Dear design office,

Our university group studies how small humanoids balance, fall and get up. Each year we also enter one in a walking-robot contest. We want a small servo-driven biped humanoid, one only, which we will build and repair ourselves.

With its aerial up it must stand under 600 mm, and weigh at most 3.5 kg. It must stand on either foot, get up unaided from its front or back, and sink 60 mm from upright on both legs and hold there. We want that drop done in 0.25 s. Either hand must catch and hold a soft 50 mm ball of 60 g. Contest rules limit each sole to 30 per cent of the leg length in width and 50 per cent in length. They measure a straight leg, from the top fore-and-aft joint to the floor.

We drive it by radio and need a live picture of what it faces, up to 75 degrees to either side. It has to carry our motion board: 45 x 35 mm, four M2 clearance holes at 39 x 29 mm, 24 servo outputs, 9 to 12 V. Our chargers take three-cell, 11.1 V lithium packs. A charge must last a three-minute round, and a pack change must take under two minutes without opening anything but its own compartment. One switch must cut power to every drive. It works indoors on dry wooden floors.

Bought parts and outside work should stay near 6,000 euros; our own hours are free. The faculty workshop cuts, folds, mills, turns, welds and prints, and we can send out castings, mouldings, forgings, gears, heat treatment, plating and circuit boards.

Regards,
The walking robots group

The designer's answer:

**Twenty-four outputs to spend**

The board drives 24 servos, and servos will take most of the money, so I share out the axes first. A leg that walks and turns needs hip yaw, roll and pitch, a knee, and ankle pitch and roll: twelve for the pair. Looking 75 degrees aside needs a neck. Getting up needs a waist that bows. That leaves ten, five for each arm: shoulder pitch and roll, twist, elbow and claw. I could save two by leaving out the twist. But the elbow servo's tail stops the elbow 12 degrees behind straight, so without twist the forearm can't fold toward the floor behind the robot.

I choose one servo type throughout: 4.0 N m at stall, 315 degrees a second unloaded, case about 43 x 32 x 32 mm. I count on half the stall torque, 2.0 N m, as lasting.

**A knee that drops fast enough**

Take thigh and shin links of 78 mm. Sinking 60 mm means leaning both by 52 degrees, since 156 x (1 - cos 52°) = 60. A plain hinge must then turn 104 degrees, which takes 0.33 s even unloaded. That is too slow. Two servos in each knee would be fast enough, but they need 26 outputs, two more servos to pay for and about 130 g.

So each knee has one servo and two axes 21 mm apart. The servo turns the thigh against the knee, and a pair of equal gears makes the shin follow. Each axis turns 52 degrees, in 0.17 s unloaded. The price is torque, because the servo now carries both links' moments. At 3.5 kg on two legs it would be 17.2 N x 0.156 m x sin 52° = 2.1 N m, just too much, so I aim for 3.0 kg, where it is 1.8 N m. On one leg the lasting torque is used up at about 26 degrees of lean: 29.5 N x 0.156 m x sin 26° = 2.0 N m. Deep crouches are for both legs only.

The gears are module 0.5 with 42 teeth. If the shin jams against the knee, the whole 4.0 N m reaches the teeth: 4.0 / 0.0105 = 380 N. With 4 mm of face and a form factor of 0.4 that is 380 / (4 x 0.5 x 0.4) = 475 MPa. Brass would strip, so they are hardened 42CrMo4. A bought turnbuckle with ball ends holds the centre distance. The link plates end at a radius of 9.6 mm here, 0.4 mm clear of the other gear's tips.

**Hips, ankles and feet**

If I stack the pitch and roll servos, their axes lie at least 25 mm apart. With the roll servo behind the pitch servo they are 15 mm apart, and the same cross unit serves hip and ankle, one upside down. Its roll axis is carried at the rear by the servo horn and in front by a pin in a 623 ball bearing. A fork of one milled base and two flat arms spans it. The same base takes the hip yaw horn above and the foot plate below.

The straight leg measures 229 mm from hip pitch axis to floor, so the rules allow a sole of 68 x 114 mm. I take 60 x 100 mm. The heel edge lies 55 mm behind the ankle, which costs 29.5 N x 0.055 m = 1.6 N m at most. The feet sit 5 mm outward of the hips, with their inner edges 15 mm from the middle. Rolling the legs 10 degrees shifts the hips 207 x sin 10° = 36 mm, well over one sole.

A hip yaw servo shouldn't carry the robot on its output shaft. On one leg, with the weight 40 mm to the side, it would see up to 29.5 N x 40 mm = 1.2 N m of tilt. A flanged POM bush in the pelvis takes the weight on its flange, which is lapped to 0.03 mm of play. The fork bears on the flange's edge, 15.5 mm out, so the tilt leaves the shaft a straight pull of 29.5 x (40 - 15.5) / 15.5 = 47 N.

**Sheet, because there is only one robot**

Moulds or castings for a single robot would eat the budget. Most of the frame is 2 mm 5052 aluminium, laser-cut flat or folded, with 40 mm between inner faces wherever a joint is held by both of a servo's horns. A folded channel never comes out at exactly 40, so the free horns float 0.3 mm each way. In aluminium I mill only what needs depth: pelvis, saddles, fork bases, pivot plates and knee blocks. The leg joiners are POM, which is light and taps easily.

Waist, hips and ankles get all eight M2 screws on the driven horn. At an assumed 500 N each and friction of 0.15 they grip 8 x 500 x 0.15 x 0.007 = 4.2 N m. That is 5 per cent past stall on two guesses, so the grip isn't shown until a sample joint is tried. The knees and most arm joints have four screws and grip 2.1 N m, about half of stall. Braking a fast drop or a fall can ask more, so they need eight screws or dowel pins before release.

**Trunk, arms and hands**

A folded tray carries both shoulder servos, the battery bay and the waist yoke. The chest box round it is bonded ABS panels and carries the neck servo, head, switch and aerial. It lifts off with four screws, which lays the boards and fuses open.

An arm held straight out weighs about 330 g, centred some 85 mm out. With the ball at 185 mm it asks about 0.4 N m. Getting up is harder: half the robot's weight on each hand reaches 2.0 N m at 136 mm from the shoulder, and the arm is 218 mm long. The motions must therefore push with bent arms.

Each hand is a fixed frame and a swinging jaw, with three cross bars each. With the two standing symmetrically the tip bars leave 40 mm, so a 50 mm ball can't fall through, and there is 56 mm between the middle bars for it to lie in. The jaw then closes about 8 degrees more to grip it, or it could roll out sideways. The open frames are light and let a ball in from a wide angle.

**Eighty-six amps in a chest**

A servo takes 1.8 A at lasting torque and 3.6 A at stall: 43 A and 86 A for all. I buy a 1.3 Ah pack good for 91 A. A panel switch for 43 A would be large, so two MOSFETs on a power board carry the current and a small rocker behind the head carries only their gates. Four branches of six servos each have a 20 A fuse. The motion board stands over the power board on spacers. The model shows the power board bare; its sockets have their places, but its other parts have yet to be laid out.

Leg harnesses leave the chest through two guard springs that bend with the waist. The clips on thigh and shin lean 20 degrees to aim the harness ahead of the knee, so it folds in a wide loop. Shoulders, elbows and hips have slack behind them.

**Building and mending**

The pelvis is built first, from the middle out, then come the tray with its electrics, the chest box, the legs with their cross units, the arms and the pack. A leg comes off with the four screws of its hip fork, once its five servo leads are unplugged and the harness is out of its clips. The pack sits behind a back door with two screws, and foam pads on that door hold it. A door over the whole back would also uncover the edges of both boards, so this one is about 20 mm high behind the pack and rises to the top only at the plug. The panel behind the boards is bonded into the chest box. It is slotted, so that they cool, and lifts off with the box.

**Against the brief**

- Height: met, about 524 mm straight-legged over the aerial wire, against 600 mm.
- Mass: met, 3.0 kg against 3.5 kg.
- Soles: met, 60 x 100 mm against 68 x 114 mm.
- 60 mm crouch: met for travel, 52 degrees of the 80 at each knee axis. Holding it is to be tested: 1.8 N m with the weight over the ankles, against an assumed 2.0 N m.
- Drop in 0.25 s: to be tested, once the knee horns grip better; 0.17 s at unloaded speed.
- Standing on one foot, getting up, catching: to be tested.
- Falls: to be tested; outside, only the chest and the right knee carry foam.
- Dry wooden floors: the soles are rubber, and their grip is to be tested.
- Holding the ball: met for size and weight; the grip sideways is to be tested.
- Radio and picture, 75 degrees aside: met, 90 degrees.
- Motion board and 11.1 V: met; every output is used, and a 10 V regulator keeps a full pack's 12.6 V off the board.
- One switch: met in the wiring plan, where all four branches lie behind its MOSFETs. The robot goes limp when it is used, as there are no brakes.
- Three-minute round: to be tested. The pack allows an average of 1.3 Ah / 0.05 h = 26 A, less what is left at 9.6 V.
- Pack change: to be tested for time; two screws and one plug. Met for opening only its own compartment: the door uncovers the pack, its plug and the way of the plug's leads, and the edges of both boards stay behind the fixed panel.
- Cost: not costed; bought parts and outside work have to be priced against the 6,000 euros before release. One servo per knee, one sheet thickness for most of the frame and no tooling serve it.

Some weak spots stay open. Shoulder pitch, arm twist and neck hang on the servos' own bearings; the tilt they see in getting up has to be worked out, and a support bearing added if it is too much. A freshly charged pack puts 12.6 V on servos rated at 11.1 V: their maker must allow it, or the branches need a regulator. Nothing is sealed, so the robot stays indoors.

Two more could start a fire. Protection is missed in both, and they have to change before release. The thin servo leads, good for 7 A, have only the 20 A branch fuse before them, and each needs a 5 A fuse of its own. A place for it has to be worked out at every splice, clear of the loops that bend. The pack has no protection board: it needs a main fuse, and a cut-off in case it is left switched on, as the motion board only lets the servos go at 9.6 V. Still to be worked out are the main fuse's rating, against 43 A lasting and short bursts of 86 A, its place close to the pack, and the cut-off's circuit and voltage. The model lacks the servo lead fuses, the main fuse and the cut-off.

design.py (build123d, millimetres) builds the pieces and their assembly, and ends with product, the parts list, where each made piece names the folder of its shop programs. Its other words: bodies: what moves as one, the first standing still; joins: how the copies of a body hold; joints: a tree, each at 0 in the pose drawn; flexible: thin and springy; couples: gears, screws, belts and cables; springs: their two ends; cables: drawn only; order: each copy with the way it comes from, and how far; show: about six seconds of the product at work; yearly: how many are made in a year; spec: the ratings, loads, sizes and flows of such a product; drives: what moves each axis; tools: tool points with their payload; balances: it walks, flies, swims or balances. Part 1 of 3:

FILE: design.py
"""A 24-servo contest biped. +x is the robot's left, -y its front."""

import math
from collections import defaultdict
from contextlib import contextmanager

from build123d import *


# Stance, degrees from straight and upright
LEG_BEND = 20
SHOULDER_PITCH = {"left": 6, "right": 2}
SHOULDER_ROLL = {"left": 8, "right": 10}
ARM_TWIST = {"left": 14, "right": 8}
ELBOW_BEND = {"left": 17, "right": 28}

# Servo: output along z, nose toward +y
SERVO_HALF = 16
SERVO_NOSE = 12.5
SERVO_TAIL = 30.5
NOSE_HOLE, MID_HOLE, TAIL_HOLE = (10, 8), (13, -8), (13, -27.5)  # across and along the case
CASE_SCREW = (12.5, -21)
CASE_EDGE = 1.5
CASE_THREAD = 6
SOCKET = (-10, -7.5)  # along the case and along the axis
HORN_FACE = 20
HORN_D = 18
HORN_BACK = 16.6
HORN_CIRCLE = 14
HORN_SCREW_SEAT = 17.5
HORN_ROOM = 19.2
IDLER_D, IDLER_END = 6, 18.6
HORN_FLOAT = 0.3  # each way, of a free horn on its idler: it takes up the width of a folded yoke
STALL_TORQUE = 4.0
WORKING_TORQUE = 2.0  # the servo is sold by its stall torque; half of it is taken as lasting
SERVO_SPEED = 315

# Stock and holes
SHEET = 2
THIN = 1.5
PANEL = 3
FOAM = 3
M2, M2_CLEAR, M2_SINK = 2, 2.4, 4.6
SUNK = 0.06  # a countersunk head lies this far under the face
M3, M3_CLEAR = 3, 3.4
COARSE_CLEAR = 2.8  # where a printed or bonded piece meets a folded one
CENTRE_HOLE = 8
SPARE_HOLE = 1.6
TAPPING_PILOT = 1.7
LEAD_IN = 0.3
NUT_H = 1.6

# Hip and ankle cross: origin on the pitch axis, the roll axis below it
CROSS_OFFSET = 15
CROSS_FRONT = -19
ROLL_SERVO_Y = 32.5
CROSS_BACK = ROLL_SERVO_Y + SERVO_HALF + SHEET
CROSS_TOP = 2.5
CROSS_HALF = SERVO_HALF + SHEET
CROSS_FLANGE = 8
CROSS_CASE_HOLES = [(-MID_HOLE[0], MID_HOLE[1]), TAIL_HOLE]
PIVOT_PLATE_HOLES = [(k * 13, y) for k in (-1, 1) for y in (-12.5, 14.5)]
PIVOT_SPARE_HOLES = [(k * 13, y) for k in (-1, 1) for y in (-7.5, 9.5)]
PIVOT_BOSS_D, PIVOT_BOSS_TOP = 19, 6
BEARING_BORE, BEARING_D, BEARING_W = 3, 10, 4  # ball bearing 623
BEARING_RELIEF, BEARING_TIGHT = 8, 0.008
JOURNAL_PLAY = 0.02  # the roll servo locates the joint; the front pivot floats, and its arm slips off
PIN_SEAT, PIN_TIGHT, PIN_HEAD_D, PIN_HEAD_H = 4, 0.03, 5.5, 0.8
PIN_SHOULDER, PIVOT_GAP = 2.2, 0.8
PIN_LENGTH = 7

# Fork round each cross, and the foot
FORK_HEIGHT = 34
FORK_FRONT = CROSS_FRONT - PIVOT_BOSS_TOP - PIVOT_GAP
FORK_BACK = ROLL_SERVO_Y + HORN_FACE
FORK_W, FORK_FLOOR, FORK_END, FORK_END_H = 32, 3, 4, 10
FORK_ARM_W = 21
FORK_SCREW = (12.5, 5.5)  # across, and above the base
FORK_WINDOW = (12, 30, 29)  # width, length, middle
FOOT_W, FOOT_L, FOOT_OUT, FOOT_Y, SOLE = 60, 100, 5, 5, 1
FOOT_HOLES = [(x, FOOT_Y + y) for x in (-11, 11) for y in (-21, 21)]

# Leg
HIP_X = 40
LEG_LINK = 78
LINK_END_R = 10
JOINER_T = 5
JOINER_SCREW_IN = 5
JOINER_THREAD = 6
THIGH_JOINER = (31.5, 62, 13)  # from and to, down from the hip; its face ahead of the axis
SHIN_JOINER = (22, 50, 19)  # the same, down from the knee
CROWN, CROWN_FLAT = 3.5, (8, 5)
GEAR_MODULE, GEAR_TEETH, GEAR_BACKLASH = 0.5, 42, 0.05
GEAR_W = 4
KNEE_GAP = GEAR_MODULE * GEAR_TEETH
TOOTH_ROOM = 0.4  # between the tips of a gear and the end of the other link's plate
KNEE_END_R = KNEE_GAP / 2 - GEAR_MODULE - TOOTH_ROOM
BLOCK_H, BLOCK_BASE, BLOCK_LIP = 10, 1.5, 10
GUARD_IN, GUARD_OUT, GUARD_TOP = 16.2, 19, 9.5
GUARD_STEP = {"tall": -22, "low": -16}
GUARD_FOOT_H = 3.5
LIP_SET_BACK = 0.5
STOP_T, STOP_H, HEEL_HALF = 2, 4, 8  # a knee block's heel and rear lip, which lie against the servo case
BLOCK_END = SERVO_TAIL + STOP_T
BLOCK_HOLES = [(k * x, y) for k in (-1, 1) for x, y in (MID_HOLE, TAIL_HOLE)]
KNEE_HORN_BACK = 17.7
BALL_Z, BALL_D, BALL_TOP = 28.7, 5.8, 31
KNEE_PAD, KNEE_STRIP, KNEE_STRIP_Z = (56, 36), (56, 17), -23.5

# Wiring
HARNESS_D = 5  # a 16 AWG thin-wall pair and six 26 AWG signal wires, 4.7 across, in a braided sleeve
POWER_D, BUNDLE_D, PACK_LEAD_D = 2, 2.5, 3  # one 16 AWG wire, the six signal wires, one 12 AWG wire
LEAD_D, RIBBON_D = 1.3, 1  # flat leads by their thickness: 22 AWG, and 26 AWG
CLIP_W, CLIP_T, CLIP_REACH, SPRING_CLIP_REACH = 5, 1, 6.5, 10
KNEE_CLIP_LEAN = 20  # the clips of thigh and shin aim the harness ahead of the knee, so that it folds in a wide loop
SHOULDER_LOOP, SHOULDER_SAG = 72, 50  # the harness's slack behind and below the joint, enough for the ends of its range
ELBOW_LOOP, HIP_LOOP = 34, 28  # the same behind these joints
CLAW_LOOP, CAMERA_LOOP = 48, 100  # the leads' slack ahead of the right elbow, and above the tray behind the head
GROMMET_HOLE, GROMMET_BORE, GROMMET_RIM = 9, 6, 11
GATE_W = HARNESS_D + 0.5

# Pelvis: origin on the top of its floor
PELVIS_HALF, PELVIS_FRONT, PELVIS_BACK = 56, -28, 34
PELVIS_RIM, PELVIS_RIM_W, PELVIS_LIP_H, PELVIS_LIP_W = 3.5, 3, 7.5, 2.5
PELVIS_SLOT, PELVIS_SLOT_Y, PELVIS_LIP_GAP = (28, 8.4), -21, 32  # the harnesses' plugs pass it
PELVIS_CABLE_X, EDGE_STRIP = 9, 0.7
YAW_HOLES = [(k * x, -y) for k in (-1, 1) for x, y in (MID_HOLE, TAIL_HOLE)]
THRUST_D, THRUST_BORE, THRUST_PLAY = 31, 18.4, 0.03  # its flange is lapped to this play at fitting
THRUST_SEAT, THRUST_TIGHT, THRUST_SLEEVE = 21, 0.08, 1.8
THRUST_T = HORN_FACE - SERVO_HALF - SHEET - THRUST_PLAY
WAIST_FRONT_TOP, WAIST_NOTCH = 37, (23, 22.5)
SPRING_D, SPRING_WIRE, SPRING_X, SPRING_Y = 7, 0.5, 5, -20
SPRING_BEND_R, SPRING_BEND, SPRING_BEND_Z = 25, 47, 5.5  # it leaves the chest upright, and bends outward from this height
SPRING_END = 4  # beyond the middle of each clip
BRACKET, BRACKET_CLIP_Z, BRACKET_SCREW = (8, 10, 20), 16, 6.5  # sawn from angle 20 x 10 x 2
SADDLE_WEB, SADDLE_H, SADDLE_HALF = 3, 9.5, SERVO_HALF + THIN
SADDLE_PLAY, SADDLE_LEAD_IN = 0.1, 0.5
SADDLE_HOLES = [(k * x, -y) for k in (-1, 1) for x, y in (MID_HOLE, NOSE_HOLE)]
SADDLE_SCREW_Z = SADDLE_WEB + SERVO_TAIL + TAIL_HOLE[1]
SADDLE_SPARE = (3.5, 7)
SADDLE_REACH = SADDLE_WEB + SERVO_TAIL

# Yokes: from the outside of the web to the axis
YOKE_W = 23
WAIST_REACH, SHOULDER_REACH, ELBOW_REACH = 31, 29, 23
WAIST_BOLTS = [(x, y) for x in (-12, 12) for y in (-6.5, 6.5)]

# Chest: origin under the middle of its tray
CHEST_H, CHEST_HALF, CHEST_FRONT, CHEST_BACK = 58, 58, -34, 71
TRAY_HALF = CHEST_HALF - SHEET
TRAY_FLANGE_H, TRAY_FLANGE_LOW = 43, 20
SHOULDER_Z = 18.5
SHOULDER_SERVO_X = TRAY_HALF - SHEET - SERVO_HALF
SHOULDER_HOLES = [(-y, SHOULDER_Z + k * x) for k in (-1, 1) for x, y in (NOSE_HOLE, TAIL_HOLE)]
SHOULDER_ARCH = 23.5
HOOD_SCREWS = [(-27.5, 12), (55, 12)]
ARM_CABLE_HOLE, ARM_CABLE_GATE = (36, 46), (27, 37)  # the harness is laid in through the gate, and the box lifts off over it
WAIST_CABLE_HOLE, SPRING_SLOT = (-12, 22), (21, 8.5)  # plugs pass both
FRAME_W = 5
FRAME_SCREW = (18, CHEST_FRONT + PANEL + FRAME_W / 2)
COVER_HALF, COVER_TOP, COVER_NOTCH = (57, 62), 60, (21.5, 26.5, 54)
PAD_W, PAD_ENDS = 15.5, ((49, 10), (53.5, 50))
AERIAL_AT, AERIAL_POST, AERIAL_L = (46, 33), 12, 100
BATTERY, BATTERY_X, BATTERY_LEAD_Z = (84, 33, 18), -3, 6
BATTERY_PAD, BATTERY_PAD_X, BATTERY_PAD_GAP = (14, 12), 28, 2  # foam, squeezed by a third
BALANCE_PLUG, BALANCE_PITCH, BALANCE_AT = (5.7, 12.3, 7.7), 2.5, (43, 41)  # JST XH, four ways
RIBBON = (16, 20, 0.3)  # width, glued length, thickness
BAY_FRONT, BAY_HALF, BAY_WALL, BAY_FLOOR, BAY_PLAY, BAY_FOOT = 31.5, 52, 2, 0.8, 0.6, 6
BAY_H = BAY_FLOOR + BATTERY[2] + BAY_PLAY + BAY_WALL
BAY_SCREW = (49, 46)
PACK_PLUG, PACK_PLUG_PITCH, PACK_LEAD_R = (8, 15.5, 24), 7.2, 9  # XT60 pair, upright in its pocket
POCKET_PLAY, POCKET_WALL, POCKET_PAD_Z = 0.2, 1.5, 35
DOOR_GAP, DOOR_SCREWS, VENT_AT = 0.4, [(-49, 19), (40.5, 24)], (18, 40)
BACK_LOW = 22.4  # lower edge of the fixed panel behind the boards, clear of the pack and its ribbon
BOARD_Y, BOARD_W, BOARD_T, BOARD_CORNER, BOARD_BOSS = 49.5, 35, 1.6, 1.5, 4.2  # both boards
MOTION_X, MOTION_L, MOTION_HOLES, MOTION_SPACER, MOTION_SOCKET_X = 4, 45, (39, 29), 8, 18
POWER_ENDS, POWER_SCREW, POWER_REST = (-53, 37), (-44.5, -14.5), (-44.5, 9)  # the power board: x as in the chest, y from its middle
BRANCH_X = {"left arm": -24.5, "right arm": -32.5, "left leg": -40.5, "right leg": -48.5}  # a fuse and an XT30 socket each
BRANCH_SOCKET_Y, BRANCH_PITCH, BRANCH_PLUG_H = -5.5, 5, 17
SMALL_SOCKETS, SMALL_PITCH, SMALL_PLUG_H, WIRE_HOLE_D = {"motion board": (32, -13.5), "switch": (32, -3.5)}, 2, 8, 3  # JST PH: three ways for the motion board, two for the switch
SWITCH_CUT, SWITCH_X, SWITCH_BODY, SWITCH_TAB = (19, 12.7), -1.5, 11, 6.35  # rocker switch cut-out 19 x 12.7
PLUG, PLUG_AT, PLUG_SEAT = (15.2, 7.6, 9), (8, 12.5), 1.5  # six servo outputs at 2.54 pitch
PLUG_PLACES = [(i * PLUG_AT[0], j * PLUG_AT[1]) for i in (-1, 1) for j in (-1, 1)]
RECEIVER, GYRO = (32, 13, 22), (15, 8, 18)  # stuck on with foam tape
RECEIVER_X, GYRO_X, SENSOR_Y = 36, (-43, -28), -22
NECK_SPACER = 8
NECK_HOLE = 11
HEAD_CABLE_HOLE, HEAD_CABLE_D = (-15.5, 46), 6  # the camera's two-way plug passes it

# Head: origin at the middle of the ball
HEAD_R, HEAD_Z, CHEEK_T, HEAD_WALL = 27, 90.5, 1.5, 3.5
BAND_HALF, FACE_ANGLE, COLLAR_H = 13, 46, 1.5
STEM_D, STEM_L, STEM_PIN_Z = 8, 22, 18
CAMERA_D, CAMERA_L, CAMERA_FRONT = 20, 16, -25.5

# Arm
SHOULDER_X = SHOULDER_SERVO_X + HORN_FACE + SHOULDER_REACH
TWIST_DROP = SADDLE_REACH + SERVO_HALF
HORN_SPACER = 2.5
UPPER_ARM = TWIST_DROP + HORN_FACE + HORN_SPACER + ELBOW_REACH
FOREARM = SERVO_HALF + 0.5 + SERVO_TAIL
FOREARM_HOLES = [(-MID_HOLE[1], -MID_HOLE[0]), (-TAIL_HOLE[1], TAIL_HOLE[0]), (-TAIL_HOLE[0], -FOREARM - TAIL_HOLE[1])]
PALM_HOLES = [(x, -FOREARM - y) for x, y in (TAIL_HOLE, MID_HOLE)]  # they fix the rear frame of the hand
RAIL_SPACER = HORN_FACE - SERVO_HALF - THIN
CLAW_SCREW_PROUD = 5
RUNG_D, RUNG_THREAD = 6, 6
RAIL_WIDTHS, PALM_WIDTHS = (10, 8, 6), (6, 12)  # at the rungs and at the palm screws
PALM_NECK = (PALM_HOLES[1][0] + 2, PALM_HOLES[1][1] + 1)  # set away from the jaw's hub
PALM_CLIP = (TAIL_HOLE[0], (PALM_HOLES[0][1] + PALM_HOLES[1][1]) / 2)
RUNGS = [(25, -17), (31, -43), (23, -73)]  # out from the claw axis, and below it


def swung(length, angle):
    """How far a link of that length drops when it leans by the angle."""
    return length * math.cos(math.radians(angle))


HIP_Z = SOLE + SHEET + FORK_HEIGHT + CROSS_OFFSET + 2 * swung(LEG_LINK, LEG_BEND) + KNEE_GAP
PELVIS_Z = HIP_Z + CROSS_OFFSET + FORK_HEIGHT + HORN_FACE - SERVO_HALF
LOW = (Align.CENTER, Align.CENTER, Align.MIN)
HIGH = (Align.CENTER, Align.CENTER, Align.MAX)
CUT = Mode.SUBTRACT
ALL_HORN_HOLES = range(0, 360, 45)
FOUR_HORN_HOLES = ALL_HORN_HOLES[1::2]


# ---------------------------------------------------------------- sketch helpers
def joined_arcs(arcs, mode):
    """Adds the face bounded by arcs (start, middle, end) and the lines between them."""
    edges = []
    for (start, middle, end), (following, _, _) in zip(arcs, arcs[1:] + arcs[:1]):
        if (end - start).length > 1e-6:
            edges.append(Edge.make_three_point_arc(start, middle, end))
        if (following - end).length > 1e-6:
            edges.append(Edge.make_line(end, following))
    face = Face(Wire(edges))
    add(face if face.normal_at().Z > 0 else -face, mode=mode)


def outline(corners, mode=Mode.ADD):
    """A polygon through corners (x, y, radius)."""
    points, arcs = [Vector(x, y) for x, y, _ in corners], []
    for k, (point, (_, _, radius)) in enumerate(zip(points, corners)):
        a, b = (points[k - 1] - point).normalized(), (points[(k + 1) % len(points)] - point).normalized()
        half = math.acos(a.dot(b)) / 2
        leg, dip = radius / math.tan(half), radius / math.sin(half) - radius
        arcs.append((point + a * leg, point + (a + b).normalized() * dip, point + b * leg))
    joined_arcs(arcs, mode)


def around(circles, mode=Mode.ADD):
    """The outline drawn taut, counter-clockwise, round circles (x, y, radius)."""
    normals = [math.atan2(y1 - y0, x1 - x0) - math.acos((r0 - r1) / math.hypot(x1 - x0, y1 - y0))
               for (x0, y0, r0), (x1, y1, r1) in zip(circles, circles[1:] + circles[:1])]
    arcs = []
    for k, (x, y, radius) in enumerate(circles):
        start, sweep = normals[k - 1], (normals[k] - normals[k - 1]) % math.tau
        arcs.append(tuple(Vector(x + radius * math.cos(start + f * sweep), y + radius * math.sin(start + f * sweep)) for f in (0, 0.5, 1)))
    joined_arcs(arcs, mode)


def box_outline(x0, x1, y0, y1, radius=0, mode=Mode.ADD):
    outline([(x0, y0, radius), (x1, y0, radius), (x1, y1, radius), (x0, y1, radius)], mode)


def holes(points, d):
    with Locations(*points):
        Circle(d / 2, mode=CUT)


def horn_points(angles=FOUR_HORN_HOLES, x=0, y=0):
    return [(x + HORN_CIRCLE / 2 * math.cos(math.radians(a)), y + HORN_CIRCLE / 2 * math.sin(math.radians(a))) for a in angles]


def horn_holes(angles=FOUR_HORN_HOLES, y=0):
    holes([(0, y)], CENTRE_HOLE)
    holes(horn_points(angles, y=y), M2_CLEAR)


def both(points):
    return [(k * x, y) for x, y in points for k in (-1, 1)]


def channel_section(x0, x1, height, t):
    """Sheet folded to a U with an inside radius of one thickness."""
    outline([(x0, height, 0), (x0, 0, 2 * t), (x1, 0, 2 * t), (x1, height, 0), (x1 - t, height, 0), (x1 - t, t, t), (x0 + t, t, t), (x0 + t, height, 0)])


def cross_recess(top, span, depth):
    with Locations((0, 0, top)):
        Box(span, span / 4, depth, align=HIGH, mode=CUT)
        Box(span / 4, span, depth, align=HIGH, mode=CUT)


def turned(profile):
    """Revolves (radius, z) corners about z."""
    with BuildSketch(Plane.XZ) as section:
        outline([(r, z, 0) for r, z in profile])
    revolve(section.sketch, Axis.Z)


CASE_HOLES = both([NOSE_HOLE, MID_HOLE, TAIL_HOLE])


# ---------------------------------------------------------------- bought pieces
def make_servo_case():
    with BuildPart() as case:
        with BuildSketch() as plan:
            outline([(-SERVO_HALF, -SERVO_TAIL, 2), (SERVO_HALF, -SERVO_TAIL, 2), (SERVO_HALF, SERVO_NOSE, 10), (-SERVO_HALF, SERVO_NOSE, 10)])
        extrude(amount=SERVO_HALF, both=True)
        chamfer(case.edges().group_by(Axis.Z)[0] + case.edges().group_by(Axis.Z)[-1], CASE_EDGE)
        for seam in (-11.5, 8):
            with BuildSketch(Plane.XY.offset(seam)):
                Rectangle(80, 80)
                add(offset(plan.sketch, -0.3, mode=Mode.PRIVATE), mode=CUT)
            extrude(amount=0.4, mode=CUT)
        with Locations((0, 0, SERVO_HALF)):
            Cylinder(5.5, 0.5, align=LOW)
        with Locations((0, 0, 6)):
            Cylinder(4.03, 11, align=LOW, mode=CUT)
        with Locations(*[(k * SERVO_HALF, *SOCKET) for k in (-1, 1)]):
            Box(6, 8, 4, mode=CUT)
        with Locations(*[(k * SERVO_HALF, SOCKET[0], 1.5) for k in (-1, 1)]):
            Box(0.6, 15, 10, mode=CUT)  # label field
        with Locations(*[(x, y, k * (SERVO_HALF - CASE_THREAD / 2)) for x, y in CASE_HOLES for k in (-1, 1)]):
            Cylinder(M2 / 2, CASE_THREAD, mode=CUT)
        with Locations((0, 0, -SERVO_HALF)):
            Cylinder(M3 / 2, CASE_THREAD, align=LOW, mode=CUT)
        with Locations(*both([CASE_SCREW])):  # the case's own screws, sunk in its face
            with Locations((0, 0, SERVO_HALF)):
                Cylinder(1.7, 0.4, align=HIGH, mode=CUT)
            cross_recess(SERVO_HALF - 0.4, 2, 0.8)
    return case.part


def make_servo_horn():
    """The servo's output: splined shaft and low horn."""
    with BuildPart() as horn:
        r = HORN_D / 2
        turned([(0, 7), (4, 7), (4, HORN_BACK), (r, HORN_BACK), (r, HORN_FACE - LEAD_IN), (r - LEAD_IN, HORN_FACE), (3.1, HORN_FACE),
                (3.1, HORN_SCREW_SEAT), (M3 / 2, HORN_SCREW_SEAT), (M3 / 2, 9), (0, 9)])
        with Locations(*[(x, y, HORN_BACK) for x, y in horn_points(ALL_HORN_HOLES)]):
            Cylinder(M2 / 2, HORN_FACE - HORN_BACK, align=LOW, mode=CUT)
    return horn.part


def make_free_horn():
    with BuildPart() as horn:
        r, bore = HORN_D / 2, IDLER_D / 2 + 0.03
        hub, seat = SERVO_HALF + HORN_FLOAT, IDLER_END - HORN_FLOAT
        turned([(bore, hub), (5, hub), (5, HORN_BACK), (r, HORN_BACK), (r, HORN_FACE - LEAD_IN), (r - LEAD_IN, HORN_FACE), (4, HORN_FACE), (4, seat), (bore, seat)])
        with Locations(*[(x, y, HORN_BACK) for x, y in horn_points()]):
            Cylinder(M2 / 2, HORN_FACE - HORN_BACK, align=LOW, mode=CUT)
    return horn.part


def make_idler_screw():
    with BuildPart() as screw:
        turned([(0, 11), (M3 / 2, 11), (M3 / 2, SERVO_HALF), (IDLER_D / 2, SERVO_HALF), (IDLER_D / 2, IDLER_END), (3.75, IDLER_END), (3.75, 19.8), (0, 19.8)])
        cross_recess(19.8, 3.2, 1.2)
    return screw.part


def make_knee_horn():
    with BuildPart() as horn:
        r, bore = HORN_D / 2, IDLER_D / 2 + 0.03
        turned([(bore, KNEE_HORN_BACK - 0.1), (4.5, KNEE_HORN_BACK - 0.1), (4.5, KNEE_HORN_BACK), (r, KNEE_HORN_BACK), (r, HORN_FACE),
                (3.8, HORN_FACE), (3.8, HORN_FACE - 0.1), (bore, HORN_FACE - 0.1)])
        with Locations(*[(x, y, KNEE_HORN_BACK) for x, y in horn_points()]):
            Cylinder(M2 / 2, HORN_FACE - KNEE_HORN_BACK, align=LOW, mode=CUT)
    return horn.part


def make_link_ball():
    with BuildPart() as ball:
        with Locations((0, 0, BALL_Z)):
            Sphere(BALL_D / 2)
        split(bisect_by=Plane.XY.offset(BALL_TOP), keep=Keep.BOTTOM)
        turned([(0, HORN_FACE), (3.5, HORN_FACE), (3.5, HORN_FACE + 4), (2.2, BALL_Z - 2.5), (2.2, BALL_Z), (0, BALL_Z)])
        Cylinder(M3 / 2 + 0.05, 2 * BALL_TOP, align=LOW, mode=CUT)
    return ball.part


def make_pull_link():
    """Two rod ends on a turnbuckle, set to the gears' centre distance."""
    with BuildPart() as link:
        eyes = [(0, 0, BALL_Z), (0, -KNEE_GAP, BALL_Z)]
        with Locations(*eyes):
            Cylinder(4.3, 2.8)
        with Locations(*[(0, -KNEE_GAP / 2 + k * 5, BALL_Z) for k in (-1, 1)]):
            Cylinder(2.3, 4.4, rotation=(90, 0, 0))
        with Locations((0, -KNEE_GAP / 2, BALL_Z)):
            Cylinder(M3 / 2, 8, rotation=(90, 0, 0))
        with BuildSketch(Plane.XZ.offset(KNEE_GAP / 2)):
            with Locations((0, BALL_Z)):
                RegularPolygon(2, 6, major_radius=False)
        extrude(amount=1.5, both=True)
        with Locations(*eyes):
            Sphere(BALL_D / 2 + 0.03, mode=CUT)
    return link.part


def make_pan_screw(d, length):
    """ISO 7045."""
    head, height = {2: (4, 1.6), 3: (5.6, 2.4)}[d]
    with BuildPart() as screw:
        turned([(0, -length), (d / 2, -length), (d / 2, 0), (head / 2, 0), (head / 2, 0.45 * height), (0.3 * head, height), (0, height)])
        cross_recess(height, 0.5 * head, 0.55 * height)
    return screw.part


def make_sunk_screw(length):
    """ISO 10642, M2."""
    with BuildPart() as screw:
        turned([(0, -length), (M2 / 2, -length), (M2 / 2, -1.24), (2.24, 0), (0, 0)])
        with BuildSketch():
            RegularPolygon(0.65, 6, major_radius=False)
        extrude(amount=-0.8, mode=CUT)
    return screw.part


def make_tapping_screw(length):
    with BuildPart() as screw:
        turned([(0, -length), (0.2, -length), (1.1, 1.8 - length), (1.1, 0), (2.1, 0), (2.1, 1), (1.4, 1.8), (0, 1.8)])
        cross_recess(1.8, 2.2, 1)
    return screw.part


def make_ring(outside, bore, z0, z1):
    with BuildPart() as ring:
        turned([(bore / 2, z0), (outside / 2, z0), (outside / 2, z1), (bore / 2, z1)])
    return ring.part


def make_grommet():
    with BuildPart() as grommet:  # slit with a knife to go round its cable
        groove, bore, rim = GROMMET_HOLE / 2, GROMMET_BORE / 2, GROMMET_RIM / 2
        turned([(bore, -SHEET - 1), (rim - 0.3, -SHEET - 1), (rim - 0.3, -SHEET), (groove, -SHEET), (groove, 0), (rim, 0), (rim, 1), (bore, 1)])
    return grommet.part


def make_edge_strip():
    """Rubber channel, laid round the slot in the pelvis once the plugs are through."""
    length, width = PELVIS_SLOT
    with BuildPart() as strip:
        with BuildSketch(Plane.XY.offset(EDGE_STRIP)):
            SlotOverall(length + 2 * EDGE_STRIP, width + 2 * EDGE_STRIP)
            SlotOverall(length - 2 * EDGE_STRIP, width - 2 * EDGE_STRIP, mode=CUT)
        extrude(amount=-SHEET - 2 * EDGE_STRIP)
        with BuildSketch():
            Rectangle(2 * length, 2 * width)
            SlotOverall(length, width, mode=CUT)
        extrude(amount=-SHEET, mode=CUT)
    return strip.part


def make_p_clip(d, reach):
    """Its screw is at the origin; what it grips runs along y."""
    r = d / 2 + CLIP_T
    with BuildPart() as clip:
        with BuildSketch(Plane.XZ):
            box_outline(-CLIP_W / 2, reach, 0, 2 * CLIP_T)
            with Locations((reach, r)):
                Circle(r)
            holes([(reach, r)], d)
        extrude(amount=CLIP_W / 2, both=True)
        Cylinder(M2_CLEAR / 2, 2 * CLIP_T, align=LOW, mode=CUT)
    return clip.part


def make_nut():
    """ISO 4032, M2."""
    with BuildPart() as nut:
        with BuildSketch():
            RegularPolygon(2, 6, major_radius=False)
            Circle(M2 / 2, mode=CUT)
        extrude(amount=NUT_H)
    return nut.part


def make_lock_nut():
    """ISO 10511, M3."""
    with BuildPart() as nut:
        with BuildSketch():
            RegularPolygon(2.75, 6, major_radius=False)
        extrude(amount=2.4)
        Cylinder(2.6, 4, align=LOW)
        Cylinder(M3 / 2, 4, align=LOW, mode=CUT)
    return nut.part


def plug_plan(wall=0, mode=Mode.ADD):
    """The keyed outline of an XT60, or of its nose inside that wall."""
    x, y = PACK_PLUG[0] / 2 - wall, PACK_PLUG[1] / 2 - wall
    outline([(-x, y, 0), (-x, 2.5 - y, 0), (2.5 - x, -y, 0), (x - 2.5, -y, 0), (x, 2.5 - y, 0), (x, y, 0)], mode)


def make_battery_socket():
    """The pinned half of an XT60 pair; z = 0 is the pack's end of the pair."""
    with BuildPart() as socket:
        with BuildSketch(Plane.XY.offset(PACK_PLUG[2] / 3)):
            plug_plan()
        extrude(amount=2 * PACK_PLUG[2] / 3)
        with BuildSketch(Plane.XY.offset(PACK_PLUG[2] / 3)):
            plug_plan(0.75)
        extrude(amount=8, mode=CUT)
    return socket.part


def make_battery_plug():
    with BuildPart() as plug:
        with BuildSketch():
            plug_plan()
        extrude(amount=PACK_PLUG[2] / 3)
        with BuildSketch():
            plug_plan(0.8)
        extrude(amount=PACK_PLUG[2] / 3 + 7.5)
    return plug.part


def make_aerial_nut():
    with BuildPart() as nut:
        with BuildSketch():
            RegularPolygon(3.5, 6, major_radius=False)
            Circle(2, mode=CUT)
        extrude(amount=2.2)
    return nut.part


def make_aerial_post():
    with BuildPart() as post:
        turned([(0.8, -7), (2, -7), (2, 0), (3, 0), (3, 1), (1.8, 1.5), (1.8, AERIAL_POST), (1.5, AERIAL_POST), (1.5, AERIAL_POST + 6), (0.8, AERIAL_POST + 6)])
    return post.part


def make_battery():
    with BuildPart() as pack:
        Box(*BATTERY, align=LOW)
        fillet(pack.edges().filter_by(Axis.X), 2)
    return pack.part


def make_balance_plug():
    with BuildPart() as plug:
        Box(*BALANCE_PLUG, align=LOW)
        with Locations((0, 0, BALANCE_PLUG[2])):
            Box(2.4, BALANCE_PLUG[1] - 2, 3, align=HIGH, mode=CUT)
    return plug.part


def make_pull_ribbon():
    """Stuck to the top of the pack; its free end hangs doubled behind the door. x runs along the pack."""
    width, length, t = RIBBON
    fold = 1 - BATTERY[2]
    with BuildPart() as ribbon:
        with BuildSketch(Plane.YZ):
            outline([(y, z, 0) for y, z in [(-length, 0), (t, 0), (t, fold), (5 * t, fold), (5 * t, -2), (4 * t, -2), (4 * t, fold + t), (2 * t, fold + t), (2 * t, t), (-length, t)]])
        extrude(amount=width / 2, both=True)
    return ribbon.part


MOTION_POSTS = [(i * MOTION_HOLES[0] / 2, j * MOTION_HOLES[1] / 2) for i in (-1, 1) for j in (-1, 1)]


def make_motion_board():
    with BuildPart() as board:
        with BuildSketch():
            RectangleRounded(MOTION_L, BOARD_W, BOARD_CORNER)
            holes(MOTION_POSTS, M2_CLEAR)
        extrude(amount=BOARD_T)
        with Locations((0, 0, BOARD_T)):
            with Locations((PLUG_AT[0], 0)):
                Box(11, 11, 1.5, align=LOW)  # controller
            with Locations((0, -PLUG_AT[1]), (0, PLUG_AT[1])):
                Box(2 * PLUG_AT[0] + PLUG[0] + 1.6, PLUG[1] + 1.6, 7, align=LOW)
            with Locations(*[(x, y, PLUG_SEAT) for x, y in PLUG_PLACES]):
                Box(*PLUG, align=LOW, mode=CUT)
            for x, length in ((MOTION_SOCKET_X, 8), (-MOTION_SOCKET_X, 13)):  # the supply socket; four 5 V sockets in a row
                with Locations((x, 0)):
                    Box(7, length, 8, align=LOW)
                    with Locations((0, 0, 2.5)):
                        Box(5.4, length - 1.6, 6, align=LOW, mode=CUT)
    return board.part


def make_signal_plug():
    with BuildPart() as plug:
        Box(PLUG[0] + 0.04, PLUG[1] + 0.04, PLUG[2], align=LOW)
        with Locations((0, 0, PLUG[2])):
            Box(PLUG[0] - 3, PLUG[1] - 3, 4, align=HIGH, mode=CUT)
    return plug.part


def make_small_case(length, width, height):
    with BuildPart() as case:
        with BuildSketch():
            RectangleRounded(length, width, 2)
        extrude(amount=height)
        with Locations((0, 0, height)):
            Box(8, 3, 3, align=HIGH, mode=CUT)  # socket
    return case.part


def make_main_switch():
    with BuildPart() as switch:
        end = SWITCH_CUT[0] / 2 - 0.1
        Box(2 * end - 3, SWITCH_CUT[1] - 0.2, SWITCH_BODY, align=HIGH)
        Box(21, 15, 2, align=LOW)
        with Locations((-3.5, 0, -SWITCH_BODY), (3.5, 0, -SWITCH_BODY)):
            Box(0.8, 4.8, SWITCH_TAB, align=HIGH)
        with BuildSketch(Plane.XZ):
            outline([(-8.3, 2, 0), (8.3, 2, 0), (8.3, 5, 0), (-8.3, 3, 0)])
            for k in (-1, 1):  # the two spring catches
                outline([(k * x, z, 0) for x, z in [(end - 0.6, 0), (end, 0), (end, -PANEL), (end + 0.5, -PANEL), (end - 0.7, -11), (end - 2, -11), (end - 2, -10), (end - 1.1, -10), (end - 0.6, -PANEL)]])
        extrude(amount=5, both=True)
    return switch.part


def make_camera():
    with BuildPart() as camera:
        r = CAMERA_D / 2
        turned([(0, -CAMERA_L), (r, -CAMERA_L), (r, -0.5), (r - 0.5, 0), (r - 1.5, 0), (7, -1), (6.5, -1), (6, -0.4), (4.5, -0.4), (4, -1), (4, -3), (0, -3)])
    return camera.part


def make_lens():
    with BuildPart() as lens:
        with BuildSketch(Plane.XZ):
            with BuildLine():
                Polyline((0, -0.4), (0, -3), (4, -3), (4, -1.4))
                RadiusArc((4, -1.4), (0, -0.4), -8.5)
            make_face()
        revolve(axis=Axis.Z)
    return lens.part


# ---------------------------------------------------------------- hip and ankle
def make_cross_side():
    """x runs to the rear, y up; the flanges fold toward the servos."""
    top = SERVO_TAIL - CROSS_OFFSET
    with BuildPart() as side:
        with BuildSketch(Plane.XZ):
            channel_section(CROSS_FRONT, CROSS_BACK, CROSS_FLANGE, SHEET)
        extrude(amount=2 * SERVO_TAIL, both=True)
        with BuildSketch():
            outline([(CROSS_FRONT, -SERVO_TAIL, 0), (18, -SERVO_TAIL, 5), (43, -14, 3), (CROSS_BACK, -14, 0), (CROSS_BACK, top, 0),
                     (38, top, 5), (16, CROSS_TOP, 5), (HORN_ROOM / 2, CROSS_TOP, 1), (HORN_ROOM / 2, 0, 0), (-HORN_ROOM / 2, 0, 0),
                     (-HORN_ROOM / 2, CROSS_TOP, 1), (CROSS_FRONT, CROSS_TOP, 0)])
            Circle(HORN_ROOM / 2, mode=CUT)
            outline([(20, -20, 2), (39, -8, 2), (39, 9, 2), (20, 0.5, 2)], CUT)  # way for the roll servo's lead
            holes(CROSS_CASE_HOLES, M2_CLEAR)
        extrude(amount=CROSS_FLANGE, mode=Mode.INTERSECT)
        with BuildSketch(Plane.YZ.offset(CROSS_FRONT)):
            with Locations(*[(y - CROSS_OFFSET, CROSS_HALF - x) for x, y in PIVOT_PLATE_HOLES if x > 0]):
                Circle(M2 / 2)
        extrude(amount=SHEET, mode=CUT)
        with BuildSketch(Plane.YZ.offset(CROSS_BACK)):
            with Locations(*[(-y - CROSS_OFFSET, CROSS_HALF - x) for x, y in (MID_HOLE, TAIL_HOLE)]):
                Circle(M2_CLEAR / 2)
        extrude(amount=-SHEET, mode=CUT)
    return side.part


def other_hand(piece, plane):
    with BuildPart() as mirrored:
        add(piece)
        mirror(about=plane, mode=Mode.REPLACE)
    return mirrored.part


def make_cross_side_mirrored():
    return other_hand(make_cross_side(), Plane.XZ)


def make_pivot_plate():
    with BuildPart() as plate:
        with BuildSketch():
            box_outline(-CROSS_HALF, CROSS_HALF, CROSS_OFFSET - SERVO_TAIL, CROSS_OFFSET + CROSS_TOP, 1)
            holes(PIVOT_SPARE_HOLES, SPARE_HOLE)
        extrude(amount=SHEET)
        sinks(PIVOT_PLATE_HOLES, SHEET)
        Cylinder(PIVOT_BOSS_D / 2, PIVOT_BOSS_TOP, align=LOW)
        with Locations((0, 0, PIVOT_BOSS_TOP)):
            CounterBoreHole(BEARING_RELIEF / 2, (BEARING_D - BEARING_TIGHT) / 2, BEARING_W)
        chamfer(plate.edges().group_by(Axis.Z)[-1], LEAD_IN)
    return plate.part


def fork_arm_plan():
    shoulder = FORK_END_H + 0.5 - FORK_HEIGHT
    half, arm = FORK_W / 2, FORK_ARM_W / 2
    outline([(-half, -FORK_HEIGHT, 0.5), (half, -FORK_HEIGHT, 0.5), (half, shoulder, 1.5), (arm, shoulder, 2), (arm, arm, arm),
             (-arm, arm, arm), (-arm, shoulder, 2), (-half, shoulder, 1.5)])


def sinks(points, z, depth=None):
    with Locations(*[(x, y, z) for x, y in points]):
        CounterSinkHole(M2_CLEAR / 2, M2_SINK / 2, depth, counter_sink_angle=90)


FORK_ARM_SINKS = both([(FORK_SCREW[0], FORK_SCREW[1] - FORK_HEIGHT)])


def make_pivot_arm():
    with BuildPart() as arm:
        with BuildSketch():
            fork_arm_plan()
            holes([(0, 0)], PIN_SEAT)
        extrude(amount=SHEET / 2, both=True)
        sinks(FORK_ARM_SINKS, SHEET / 2)
    return arm.part


def make_horn_arm():
    with BuildPart() as arm:
        with BuildSketch():
            fork_arm_plan()
            horn_holes(ALL_HORN_HOLES)
        extrude(amount=SHEET / 2, both=True)
        sinks(FORK_ARM_SINKS, SHEET / 2)
    return arm.part


def make_pivot_pin():
    seat, journal, head = (PIN_SEAT + PIN_TIGHT) / 2, (BEARING_BORE - JOURNAL_PLAY) / 2, PIN_HEAD_D / 2
    with BuildPart() as pin:
        turned([(0, -PIN_LENGTH), (journal - LEAD_IN, -PIN_LENGTH), (journal, LEAD_IN - PIN_LENGTH), (journal, -PIN_SHOULDER), (seat - 0.15, -PIN_SHOULDER),
                (seat, LEAD_IN - PIN_SHOULDER), (seat, 0), (head, 0), (head, PIN_HEAD_H), (0, PIN_HEAD_H)])
    return pin.part


def make_fork_base():
    """One piece for hip and ankle: it takes the yaw horn or the foot plate."""
    with BuildPart() as base:
        with BuildSketch():
            box_outline(-FORK_W / 2, FORK_W / 2, FORK_FRONT, FORK_BACK)
            horn_holes(ALL_HORN_HOLES)
            holes(FOOT_HOLES, M2)
            with Locations((0, FORK_WINDOW[2])):
                SlotOverall(FORK_WINDOW[1], FORK_WINDOW[0], rotation=90, mode=CUT)
        extrude(amount=FORK_END_H)
        with BuildSketch(Plane.XY.offset(FORK_FLOOR)):
            box_outline(-FORK_W, FORK_W, FORK_FRONT + FORK_END, FORK_BACK - FORK_END)
        extrude(amount=FORK_END_H, mode=CUT)
        with BuildSketch(Plane.XZ):
            with Locations(*both([FORK_SCREW])):
                Circle(M2 / 2)
        extrude(amount=FORK_BACK, both=True, mode=CUT)
    return base.part


def make_foot_plate():
    with BuildPart() as foot:
        with BuildSketch():
            RectangleRounded(FOOT_W, FOOT_L, 3)
        extrude(amount=SHEET)
        with Locations(*[Location((x - FOOT_OUT, y - FOOT_Y, 0), (180, 0, 0)) for x, y in FOOT_HOLES]):
            CounterSinkHole(M2_CLEAR / 2, M2_SINK / 2, counter_sink_angle=90)
    return foot.part


def make_pad(width, height, radius, thickness):
    with BuildPart() as pad:
        with BuildSketch():
            RectangleRounded(width, height, radius)
        extrude(amount=thickness)
    return pad.part


def make_sole():
    return make_pad(FOOT_W - 1, FOOT_L - 1, 3, SOLE)


# ---------------------------------------------------------------- thigh, knee and shin
def joiner_screws(joiner):
    """The two that hold the joiner, and between them the one for the cable clip."""
    start, end, face = joiner
    return [(JOINER_T / 2 - face, -down) for down in (start + JOINER_SCREW_IN, (start + end) / 2, end - JOINER_SCREW_IN)]


def leg_plate(joiner, window, upper_holes, lower_holes, upper_r, lower_r):
    """x runs to the rear; the upper axis is at the origin."""
    start, end, face = joiner
    with BuildPart() as plate:
        with BuildSketch():
            around([(0, 0, upper_r), (4 - face, -start - 1, 4.5), (4 - face, 1 - end, 4.5), (0, -LEG_LINK, lower_r)])
            around(window, CUT)
            horn_holes(upper_holes)
            horn_holes(lower_holes, y=-LEG_LINK)
            holes(joiner_screws(joiner), M2_CLEAR)
        extrude(amount=SHEET / 2, both=True)
    return plate.part


def make_thigh_plate():
    return leg_plate(THIGH_JOINER, [(0, -18, 5), (0, 18 - LEG_LINK, 5)], ALL_HORN_HOLES, FOUR_HORN_HOLES, LINK_END_R, KNEE_END_R)


def make_shin_plate():
    return leg_plate(SHIN_JOINER, [(0, -17, 5), (-7, -27, 4), (-7, -46, 4), (0, 18 - LEG_LINK, 5)], FOUR_HORN_HOLES, ALL_HORN_HOLES, KNEE_END_R, LINK_END_R)


def joiner(sizes, crown):
    length = sizes[1] - sizes[0]
    with BuildPart() as block:
        Box(2 * HORN_FACE, length, JOINER_T, align=HIGH)
        if crown:
            with BuildSketch():
                Rectangle(2 * HORN_FACE, length)
            with BuildSketch(Plane.XY.offset(crown)):
                Rectangle(*CROWN_FLAT)
            loft(ruled=True)
        with Locations(*[(j * (HORN_FACE - JOINER_THREAD / 2 - 1), k * (length / 2 - JOINER_SCREW_IN), -JOINER_T / 2) for j in (-1, 1) for k in (-1, 0, 1)]):
            Cylinder(M2 / 2, JOINER_THREAD + 2, rotation=(0, 90, 0), mode=CUT)
    return block.part


def make_thigh_joiner():
    return joiner(THIGH_JOINER, CROWN)


def make_shin_joiner():
    return joiner(SHIN_JOINER, 0)


def make_knee_gear():
    """Involute spur gear, 20 degrees, with a tooth on +x."""
    pitch = GEAR_MODULE * GEAR_TEETH / 2
    base, root, tip = pitch * math.cos(math.radians(20)), pitch - 1.25 * GEAR_MODULE, pitch + GEAR_MODULE

    def involute(radius):
        pressure = math.acos(base / radius)
        return math.tan(pressure) - pressure

    def flank(tooth, side):
        half = (math.pi * GEAR_MODULE / 2 - GEAR_BACKLASH) / (2 * pitch) + involute(pitch)
        angles = [(r, math.tau * tooth / GEAR_TEETH + side * (half - involute(r))) for r in (root, pitch, tip)]
        return tuple(Vector(r * math.cos(a), r * math.sin(a)) for r, a in angles[::-side])

    with BuildPart() as gear:
        with BuildSketch():
            joined_arcs([flank(tooth, side) for tooth in range(GEAR_TEETH) for side in (-1, 1)], Mode.ADD)
            holes([(0, 0)], CENTRE_HOLE)
        extrude(amount=GEAR_W)
        sinks(horn_points(), GEAR_W)
    return gear.part


def knee_base_plan():
    room, rear = HORN_ROOM / 2, -SERVO_HALF - STOP_T
    outline([(rear, -BLOCK_END, 1), (GUARD_OUT, -BLOCK_END, 0), (GUARD_OUT, GUARD_TOP, 0), (room + 2, GUARD_TOP, 1),
             (room + 2, -room - 1, room), (-room - 2, -room - 1, room), (-room - 2, 0, 1), (rear, 0, 1)])


def knee_block(kind):
    """Lies on a face of the knee servo, z outward, the front toward +x. Heel and rear lip set its boss; the heel takes the robot's weight."""
    with BuildPart() as block:
        with BuildSketch():
            knee_base_plan()
            holes(BLOCK_HOLES, M2_CLEAR)
        extrude(amount=BLOCK_BASE)
        with BuildSketch():
            knee_base_plan()
            box_outline(-SERVO_HALF, 2 * GUARD_OUT, -2 * BLOCK_END, 2 * GUARD_TOP, mode=CUT)
            box_outline(-HEEL_HALF, HEEL_HALF, -BLOCK_END, -SERVO_TAIL)
        extrude(amount=-STOP_H)
        with BuildSketch():
            box_outline(GUARD_IN, GUARD_OUT, GUARD_STEP[kind], GUARD_TOP)
        extrude(amount=BLOCK_H)
        if kind == "tall":
            with BuildSketch():
                box_outline(GUARD_IN, GUARD_OUT, -BLOCK_END, GUARD_TOP)
            extrude(amount=GUARD_FOOT_H)
            with BuildSketch():
                box_outline(GUARD_IN, GUARD_OUT - LIP_SET_BACK, -BLOCK_END, GUARD_TOP)
            extrude(amount=-BLOCK_LIP)
        with Locations((0, -KNEE_GAP)):
            Cylinder(IDLER_D / 2, HORN_FACE - SERVO_HALF, align=LOW)
        chamfer(block.edges().filter_by(GeomType.CIRCLE).sort_by(Axis.Z)[-1], LEAD_IN)
        with Locations((0, -KNEE_GAP)):
            Cylinder(M3 / 2, BLOCK_H, align=LOW, mode=CUT)
    return block.part


def make_right_tall_knee_block():
    return knee_block("tall")


def make_left_tall_knee_block():
    return other_hand(knee_block("tall"), Plane.YZ)


def make_left_low_knee_block():
    return knee_block("low")


def make_right_low_knee_block():
    return other_hand(knee_block("low"), Plane.YZ)


def make_knee_pad():
    return make_pad(*KNEE_PAD, 6, FOAM)


def make_knee_strip():
    return make_pad(*KNEE_STRIP, 6, FOAM)


# ---------------------------------------------------------------- pelvis
PELVIS_SINKS = [(k * HIP_X + x, y) for k in (-1, 1) for x, y in YAW_HOLES]
PELVIS_TAPS = [(-y, x) for x, y in SADDLE_HOLES]

# The left waist spring: its origin is where its bend begins, and it slopes down to the clip on the pelvis
CHEST_Z = SADDLE_REACH + WAIST_REACH
SPRING_SLOPE = Vector(0, 0, -1).rotate(Axis.Y, -SPRING_BEND)
SPRING_UP = Vector(1, 0, 0).rotate(Axis.Y, -SPRING_BEND)
SPRING_KNEE = (Vector(1, 0, 0) - SPRING_UP) * SPRING_BEND_R
SPRING_ORIGIN = Vector(SPRING_X, SPRING_Y, CHEST_Z + SPRING_BEND_Z)
SPRING_RUN = (BRACKET_CLIP_Z + SPRING_CLIP_REACH * SPRING_UP.Z - SPRING_ORIGIN.Z - SPRING_KNEE.Z) / SPRING_SLOPE.Z
SPRING_RISE = SHEET + BRACKET_CLIP_Z - SPRING_BEND_Z
SPRING_FOOT = SPRING_ORIGIN + SPRING_KNEE + SPRING_SLOPE * SPRING_RUN
BRACKET_Y = SPRING_Y + SPRING_D / 2 + CLIP_T  # the face that takes the clip
PELVIS_BRACKET_X, TRAY_BRACKET_X = SPRING_FOOT.X - SPRING_CLIP_REACH * SPRING_UP.X, SPRING_X + SPRING_CLIP_REACH
BRACKET_SCREW_Y = BRACKET_Y + SHEET - BRACKET_SCREW


def make_waist_spring():
    """Open-wound, so that it both stretches and shortens as the waist bends."""
    with BuildPart() as spring:
        with BuildLine() as path:
            Line((0, 0, SPRING_RISE + SPRING_END), (0, 0, 0))
            TangentArc((0, 0, 0), SPRING_KNEE, tangent=(0, 0, -1))
            Line(SPRING_KNEE, SPRING_KNEE + SPRING_SLOPE * (SPRING_RUN + SPRING_END))
        with BuildSketch(Plane.XY.offset(SPRING_RISE + SPRING_END)):
            Circle(SPRING_D / 2)
            Circle(SPRING_D / 2 - SPRING_WIRE, mode=CUT)
        sweep(path=path.line)
    return spring.part


def make_spring_bracket():
    """The corner of the angle is the x axis; the foot runs along y."""
    width, foot, height = BRACKET
    with BuildPart() as bracket:
        with BuildSketch(Plane.YZ):
            outline([(y, z, 0) for y, z in [(0, 0), (foot, 0), (foot, SHEET), (SHEET, SHEET), (SHEET, height), (0, height)]])
        extrude(amount=width / 2, both=True)
        with Locations((0, BRACKET_SCREW, 0)):
            Cylinder(M2_CLEAR / 2, SHEET, align=LOW, mode=CUT)
        with Locations((0, 0, BRACKET_CLIP_Z)):
            Cylinder(M2 / 2, SHEET, rotation=(-90, 0, 0), align=LOW, mode=CUT)
    return bracket.part


def make_pelvis_plate():
    lip, rim = PELVIS_FRONT + SHEET, PELVIS_BACK - PELVIS_RIM_W
    with BuildPart() as plate:
        with BuildSketch(Plane.YZ):
            outline([(y, z, 0) for y, z in [(PELVIS_FRONT, -SHEET), (PELVIS_BACK, -SHEET), (PELVIS_BACK, PELVIS_RIM), (rim, PELVIS_RIM), (rim, 0), (lip + PELVIS_LIP_W, 0),
                                            (lip + PELVIS_LIP_W, PELVIS_LIP_H), (lip, PELVIS_LIP_H), (lip, PELVIS_RIM), (PELVIS_FRONT, PELVIS_RIM)]])
        extrude(amount=PELVIS_HALF, both=True)
        with BuildSketch():
            box_outline(-PELVIS_LIP_GAP / 2, PELVIS_LIP_GAP / 2, lip, 0, 2)
        extrude(amount=PELVIS_LIP_H, mode=CUT)
        with BuildSketch():
            with Locations((0, PELVIS_SLOT_Y)):
                SlotOverall(*PELVIS_SLOT)
        extrude(amount=-SHEET, mode=CUT)
        for points, d in ((both([(HIP_X, 0)]), THRUST_SEAT), (PELVIS_TAPS + both([(PELVIS_BRACKET_X, BRACKET_SCREW_Y)]), M2)):
            with Locations(*points):
                Hole(d / 2, SHEET)
        with Locations(*[Location((x, y, -SHEET), (180, 0, 0)) for x, y in PELVIS_SINKS]):
            CounterSinkHole(M2_CLEAR / 2, M2_SINK / 2, SHEET, counter_sink_angle=90)
    return plate.part

def make_thrust_ring():
    """A flanged bush in the pelvis: the robot's weight passes through its flange to the fork. The servo's bearings centre the horn, which runs free in its bore."""
    bore, sleeve = THRUST_BORE / 2, (THRUST_SEAT + THRUST_TIGHT) / 2
    with BuildPart() as ring:
        turned([(bore, -THRUST_T), (THRUST_D / 2, -THRUST_T), (THRUST_D / 2, 0), (sleeve, 0), (sleeve, THRUST_SLEEVE - LEAD_IN), (sleeve - LEAD_IN, THRUST_SLEEVE), (bore, THRUST_SLEEVE)])
    return ring.part


def make_servo_saddle():
    """Grips the tail of one servo and seats on the face of another."""
    with BuildPart() as saddle:
        Box(2 * SERVO_HALF, 2 * SADDLE_HALF, SADDLE_H, align=LOW)
        with BuildSketch(Plane.YZ):
            flank = SERVO_HALF + SADDLE_PLAY / 2
            half = [(flank, SADDLE_WEB), (flank, SADDLE_H - SADDLE_LEAD_IN), (flank + SADDLE_LEAD_IN, SADDLE_H)]
            outline([(y, z, 0) for y, z in half] + [(-y, z, 0) for y, z in reversed(half)])
        extrude(amount=SERVO_HALF, both=True, mode=CUT)
        sinks(SADDLE_HOLES, SADDLE_WEB)
        with BuildSketch(Plane.XZ):
            with Locations(*both([(TAIL_HOLE[0], SADDLE_SCREW_Z)])):
                Circle(M2_CLEAR / 2)
            with Locations(*both([SADDLE_SPARE])):
                Circle(SPARE_HOLE / 2)
        extrude(amount=SADDLE_HALF, both=True, mode=CUT)
    return saddle.part


def make_waist_front():
    notch, floor = WAIST_NOTCH
    with BuildPart() as panel:
        with BuildSketch():
            half = [(PELVIS_HALF, PELVIS_RIM, 5), (PELVIS_HALF, WAIST_FRONT_TOP, 3), (notch, WAIST_FRONT_TOP, 2), (notch, floor, 2)]
            outline(half + [(-x, y, r) for x, y, r in reversed(half)])
        extrude(amount=SHEET)
    return panel.part


WAIST_TOP_HOLES = [(-NOSE_HOLE[0], -NOSE_HOLE[1]), (NOSE_HOLE[0], -NOSE_HOLE[1]), (TAIL_HOLE[0], -TAIL_HOLE[1])]


def make_waist_top():
    """Its origin is on the hip yaw axis."""
    with BuildPart() as panel:
        with BuildSketch():
            outline([(-SERVO_HALF, PELVIS_FRONT + SHEET, 0), (SERVO_HALF, PELVIS_FRONT + SHEET, 0), (SERVO_HALF, SERVO_TAIL, 2), (-SERVO_HALF, SERVO_TAIL, 2)])
            holes(WAIST_TOP_HOLES, M2_CLEAR)
            with Locations((-SERVO_HALF, SPRING_Y)):
                SlotOverall(2 * (SPRING_FOOT.X - HIP_X + SERVO_HALF), SPRING_D + 1, mode=CUT)  # the spring sinks into it when the robot bows
        extrude(amount=SHEET / 2, both=True)
    return panel.part


# ---------------------------------------------------------------- yokes
def yoke(reach, leg_angles, web_holes):
    """The web lies on z = 0, the legs stand on it, the joint's axis runs along x."""
    half, r = HORN_FACE + SHEET, YOKE_W / 2
    with BuildPart() as bracket:
        with BuildSketch(Plane.XZ):
            channel_section(-half, half, reach + r + 1, SHEET)
        extrude(amount=r, both=True)
        with BuildSketch(Plane.YZ):
            outline([(-r, 0, 0), (r, 0, 0), (r, reach + r, r), (-r, reach + r, r)])
            holes([(0, reach)], CENTRE_HOLE)
            holes(horn_points(leg_angles, y=reach), M2_CLEAR)
        extrude(amount=half, both=True, mode=Mode.INTERSECT)
        for points, d in web_holes:
            with Locations(*points):
                Cylinder(d / 2, SHEET, align=LOW, mode=CUT)
    return bracket.part


ON_HORN = [([(0, 0)], CENTRE_HOLE), (horn_points(), M2_CLEAR)]


def make_waist_yoke():
    return yoke(WAIST_REACH, ALL_HORN_HOLES, [(WAIST_BOLTS, M3_CLEAR)])


def make_shoulder_yoke():
    return yoke(SHOULDER_REACH, ALL_HORN_HOLES, ON_HORN)


def make_elbow_yoke():
    return yoke(ELBOW_REACH, FOUR_HORN_HOLES, ON_HORN)


def make_horn_spacer():
    with BuildPart() as spacer:
        with BuildSketch():
            Circle(LINK_END_R)
            horn_holes()
        extrude(amount=HORN_SPACER)
    return spacer.part


# ---------------------------------------------------------------- forearm and hand
def make_forearm_plate():
    """x runs to the rear; the elbow axis is at the origin."""
    room = HORN_ROOM / 2
    with BuildPart() as plate:
        with BuildSketch():
            outline([(-SERVO_HALF, -43, 2), (SERVO_HALF, -43, 2), (SERVO_HALF, -22, 4), (SERVO_TAIL, -12, 4), (SERVO_TAIL, SERVO_HALF, 3),
                     (room + 3, SERVO_HALF, 3), (room + 3, -2, 3), (-SERVO_HALF, -8, 3)])
            holes([(0, 0), (0, -FOREARM)], HORN_ROOM)
            with Locations((0, -24)):
                RectangleRounded(15, 16, 4, mode=CUT)
            holes(FOREARM_HOLES + PALM_HOLES, M2_CLEAR)
        extrude(amount=THIN / 2, both=True)
    return plate.part


def bar(points, widths):
    """A strip with round ends through the points, with its width at each."""
    circles = [(*point, width / 2) for point, width in zip(points, widths)]
    for pair in zip(circles, circles[1:]):
        around(list(pair))


def make_rail_spacer():
    with BuildPart() as spacer:
        with BuildSketch():
            bar(PALM_HOLES, (7, 7))
            holes([*PALM_HOLES, PALM_CLIP], M2_CLEAR)
        extrude(amount=RAIL_SPACER / 2, both=True)
    return spacer.part


PALM_RUNGS = [(out, z - FOREARM) for out, z in RUNGS]
JAW_RUNGS = [(-out, z) for out, z in RUNGS]


def make_palm_rail():
    with BuildPart() as rail:
        with BuildSketch():
            bar([PALM_HOLES[0], PALM_NECK, *PALM_RUNGS], PALM_WIDTHS + RAIL_WIDTHS)
            holes(PALM_HOLES + PALM_RUNGS, M2_CLEAR)
            holes([PALM_CLIP], M2)
        extrude(amount=SHEET / 2, both=True)
    return rail.part


def make_jaw_rail():
    with BuildPart() as rail:
        with BuildSketch():
            around([(0, 0, LINK_END_R), (*JAW_RUNGS[0], RAIL_WIDTHS[0] / 2)])
            bar(JAW_RUNGS, RAIL_WIDTHS)
            horn_holes()
            holes(JAW_RUNGS, M2_CLEAR)
        extrude(amount=SHEET / 2, both=True)
    return rail.part


def make_rung():
    r, depth = RUNG_D / 2, RUNG_THREAD + 2
    with BuildPart() as rung:
        end = [(0, HORN_FACE - depth), (M2 / 2, HORN_FACE - depth), (M2 / 2, HORN_FACE), (r - LEAD_IN, HORN_FACE), (r, HORN_FACE - LEAD_IN)]
        turned(end + [(x, -z) for x, z in reversed(end)])
    return rung.part


# ---------------------------------------------------------------- chest
INNER_FRONT, INNER_BACK = CHEST_FRONT + PANEL, CHEST_BACK - PANEL
CEILING = CHEST_H - PANEL
NECK_HOLES = YAW_HOLES
TRAY_TAPS = both([(TRAY_BRACKET_X, BRACKET_SCREW_Y)])
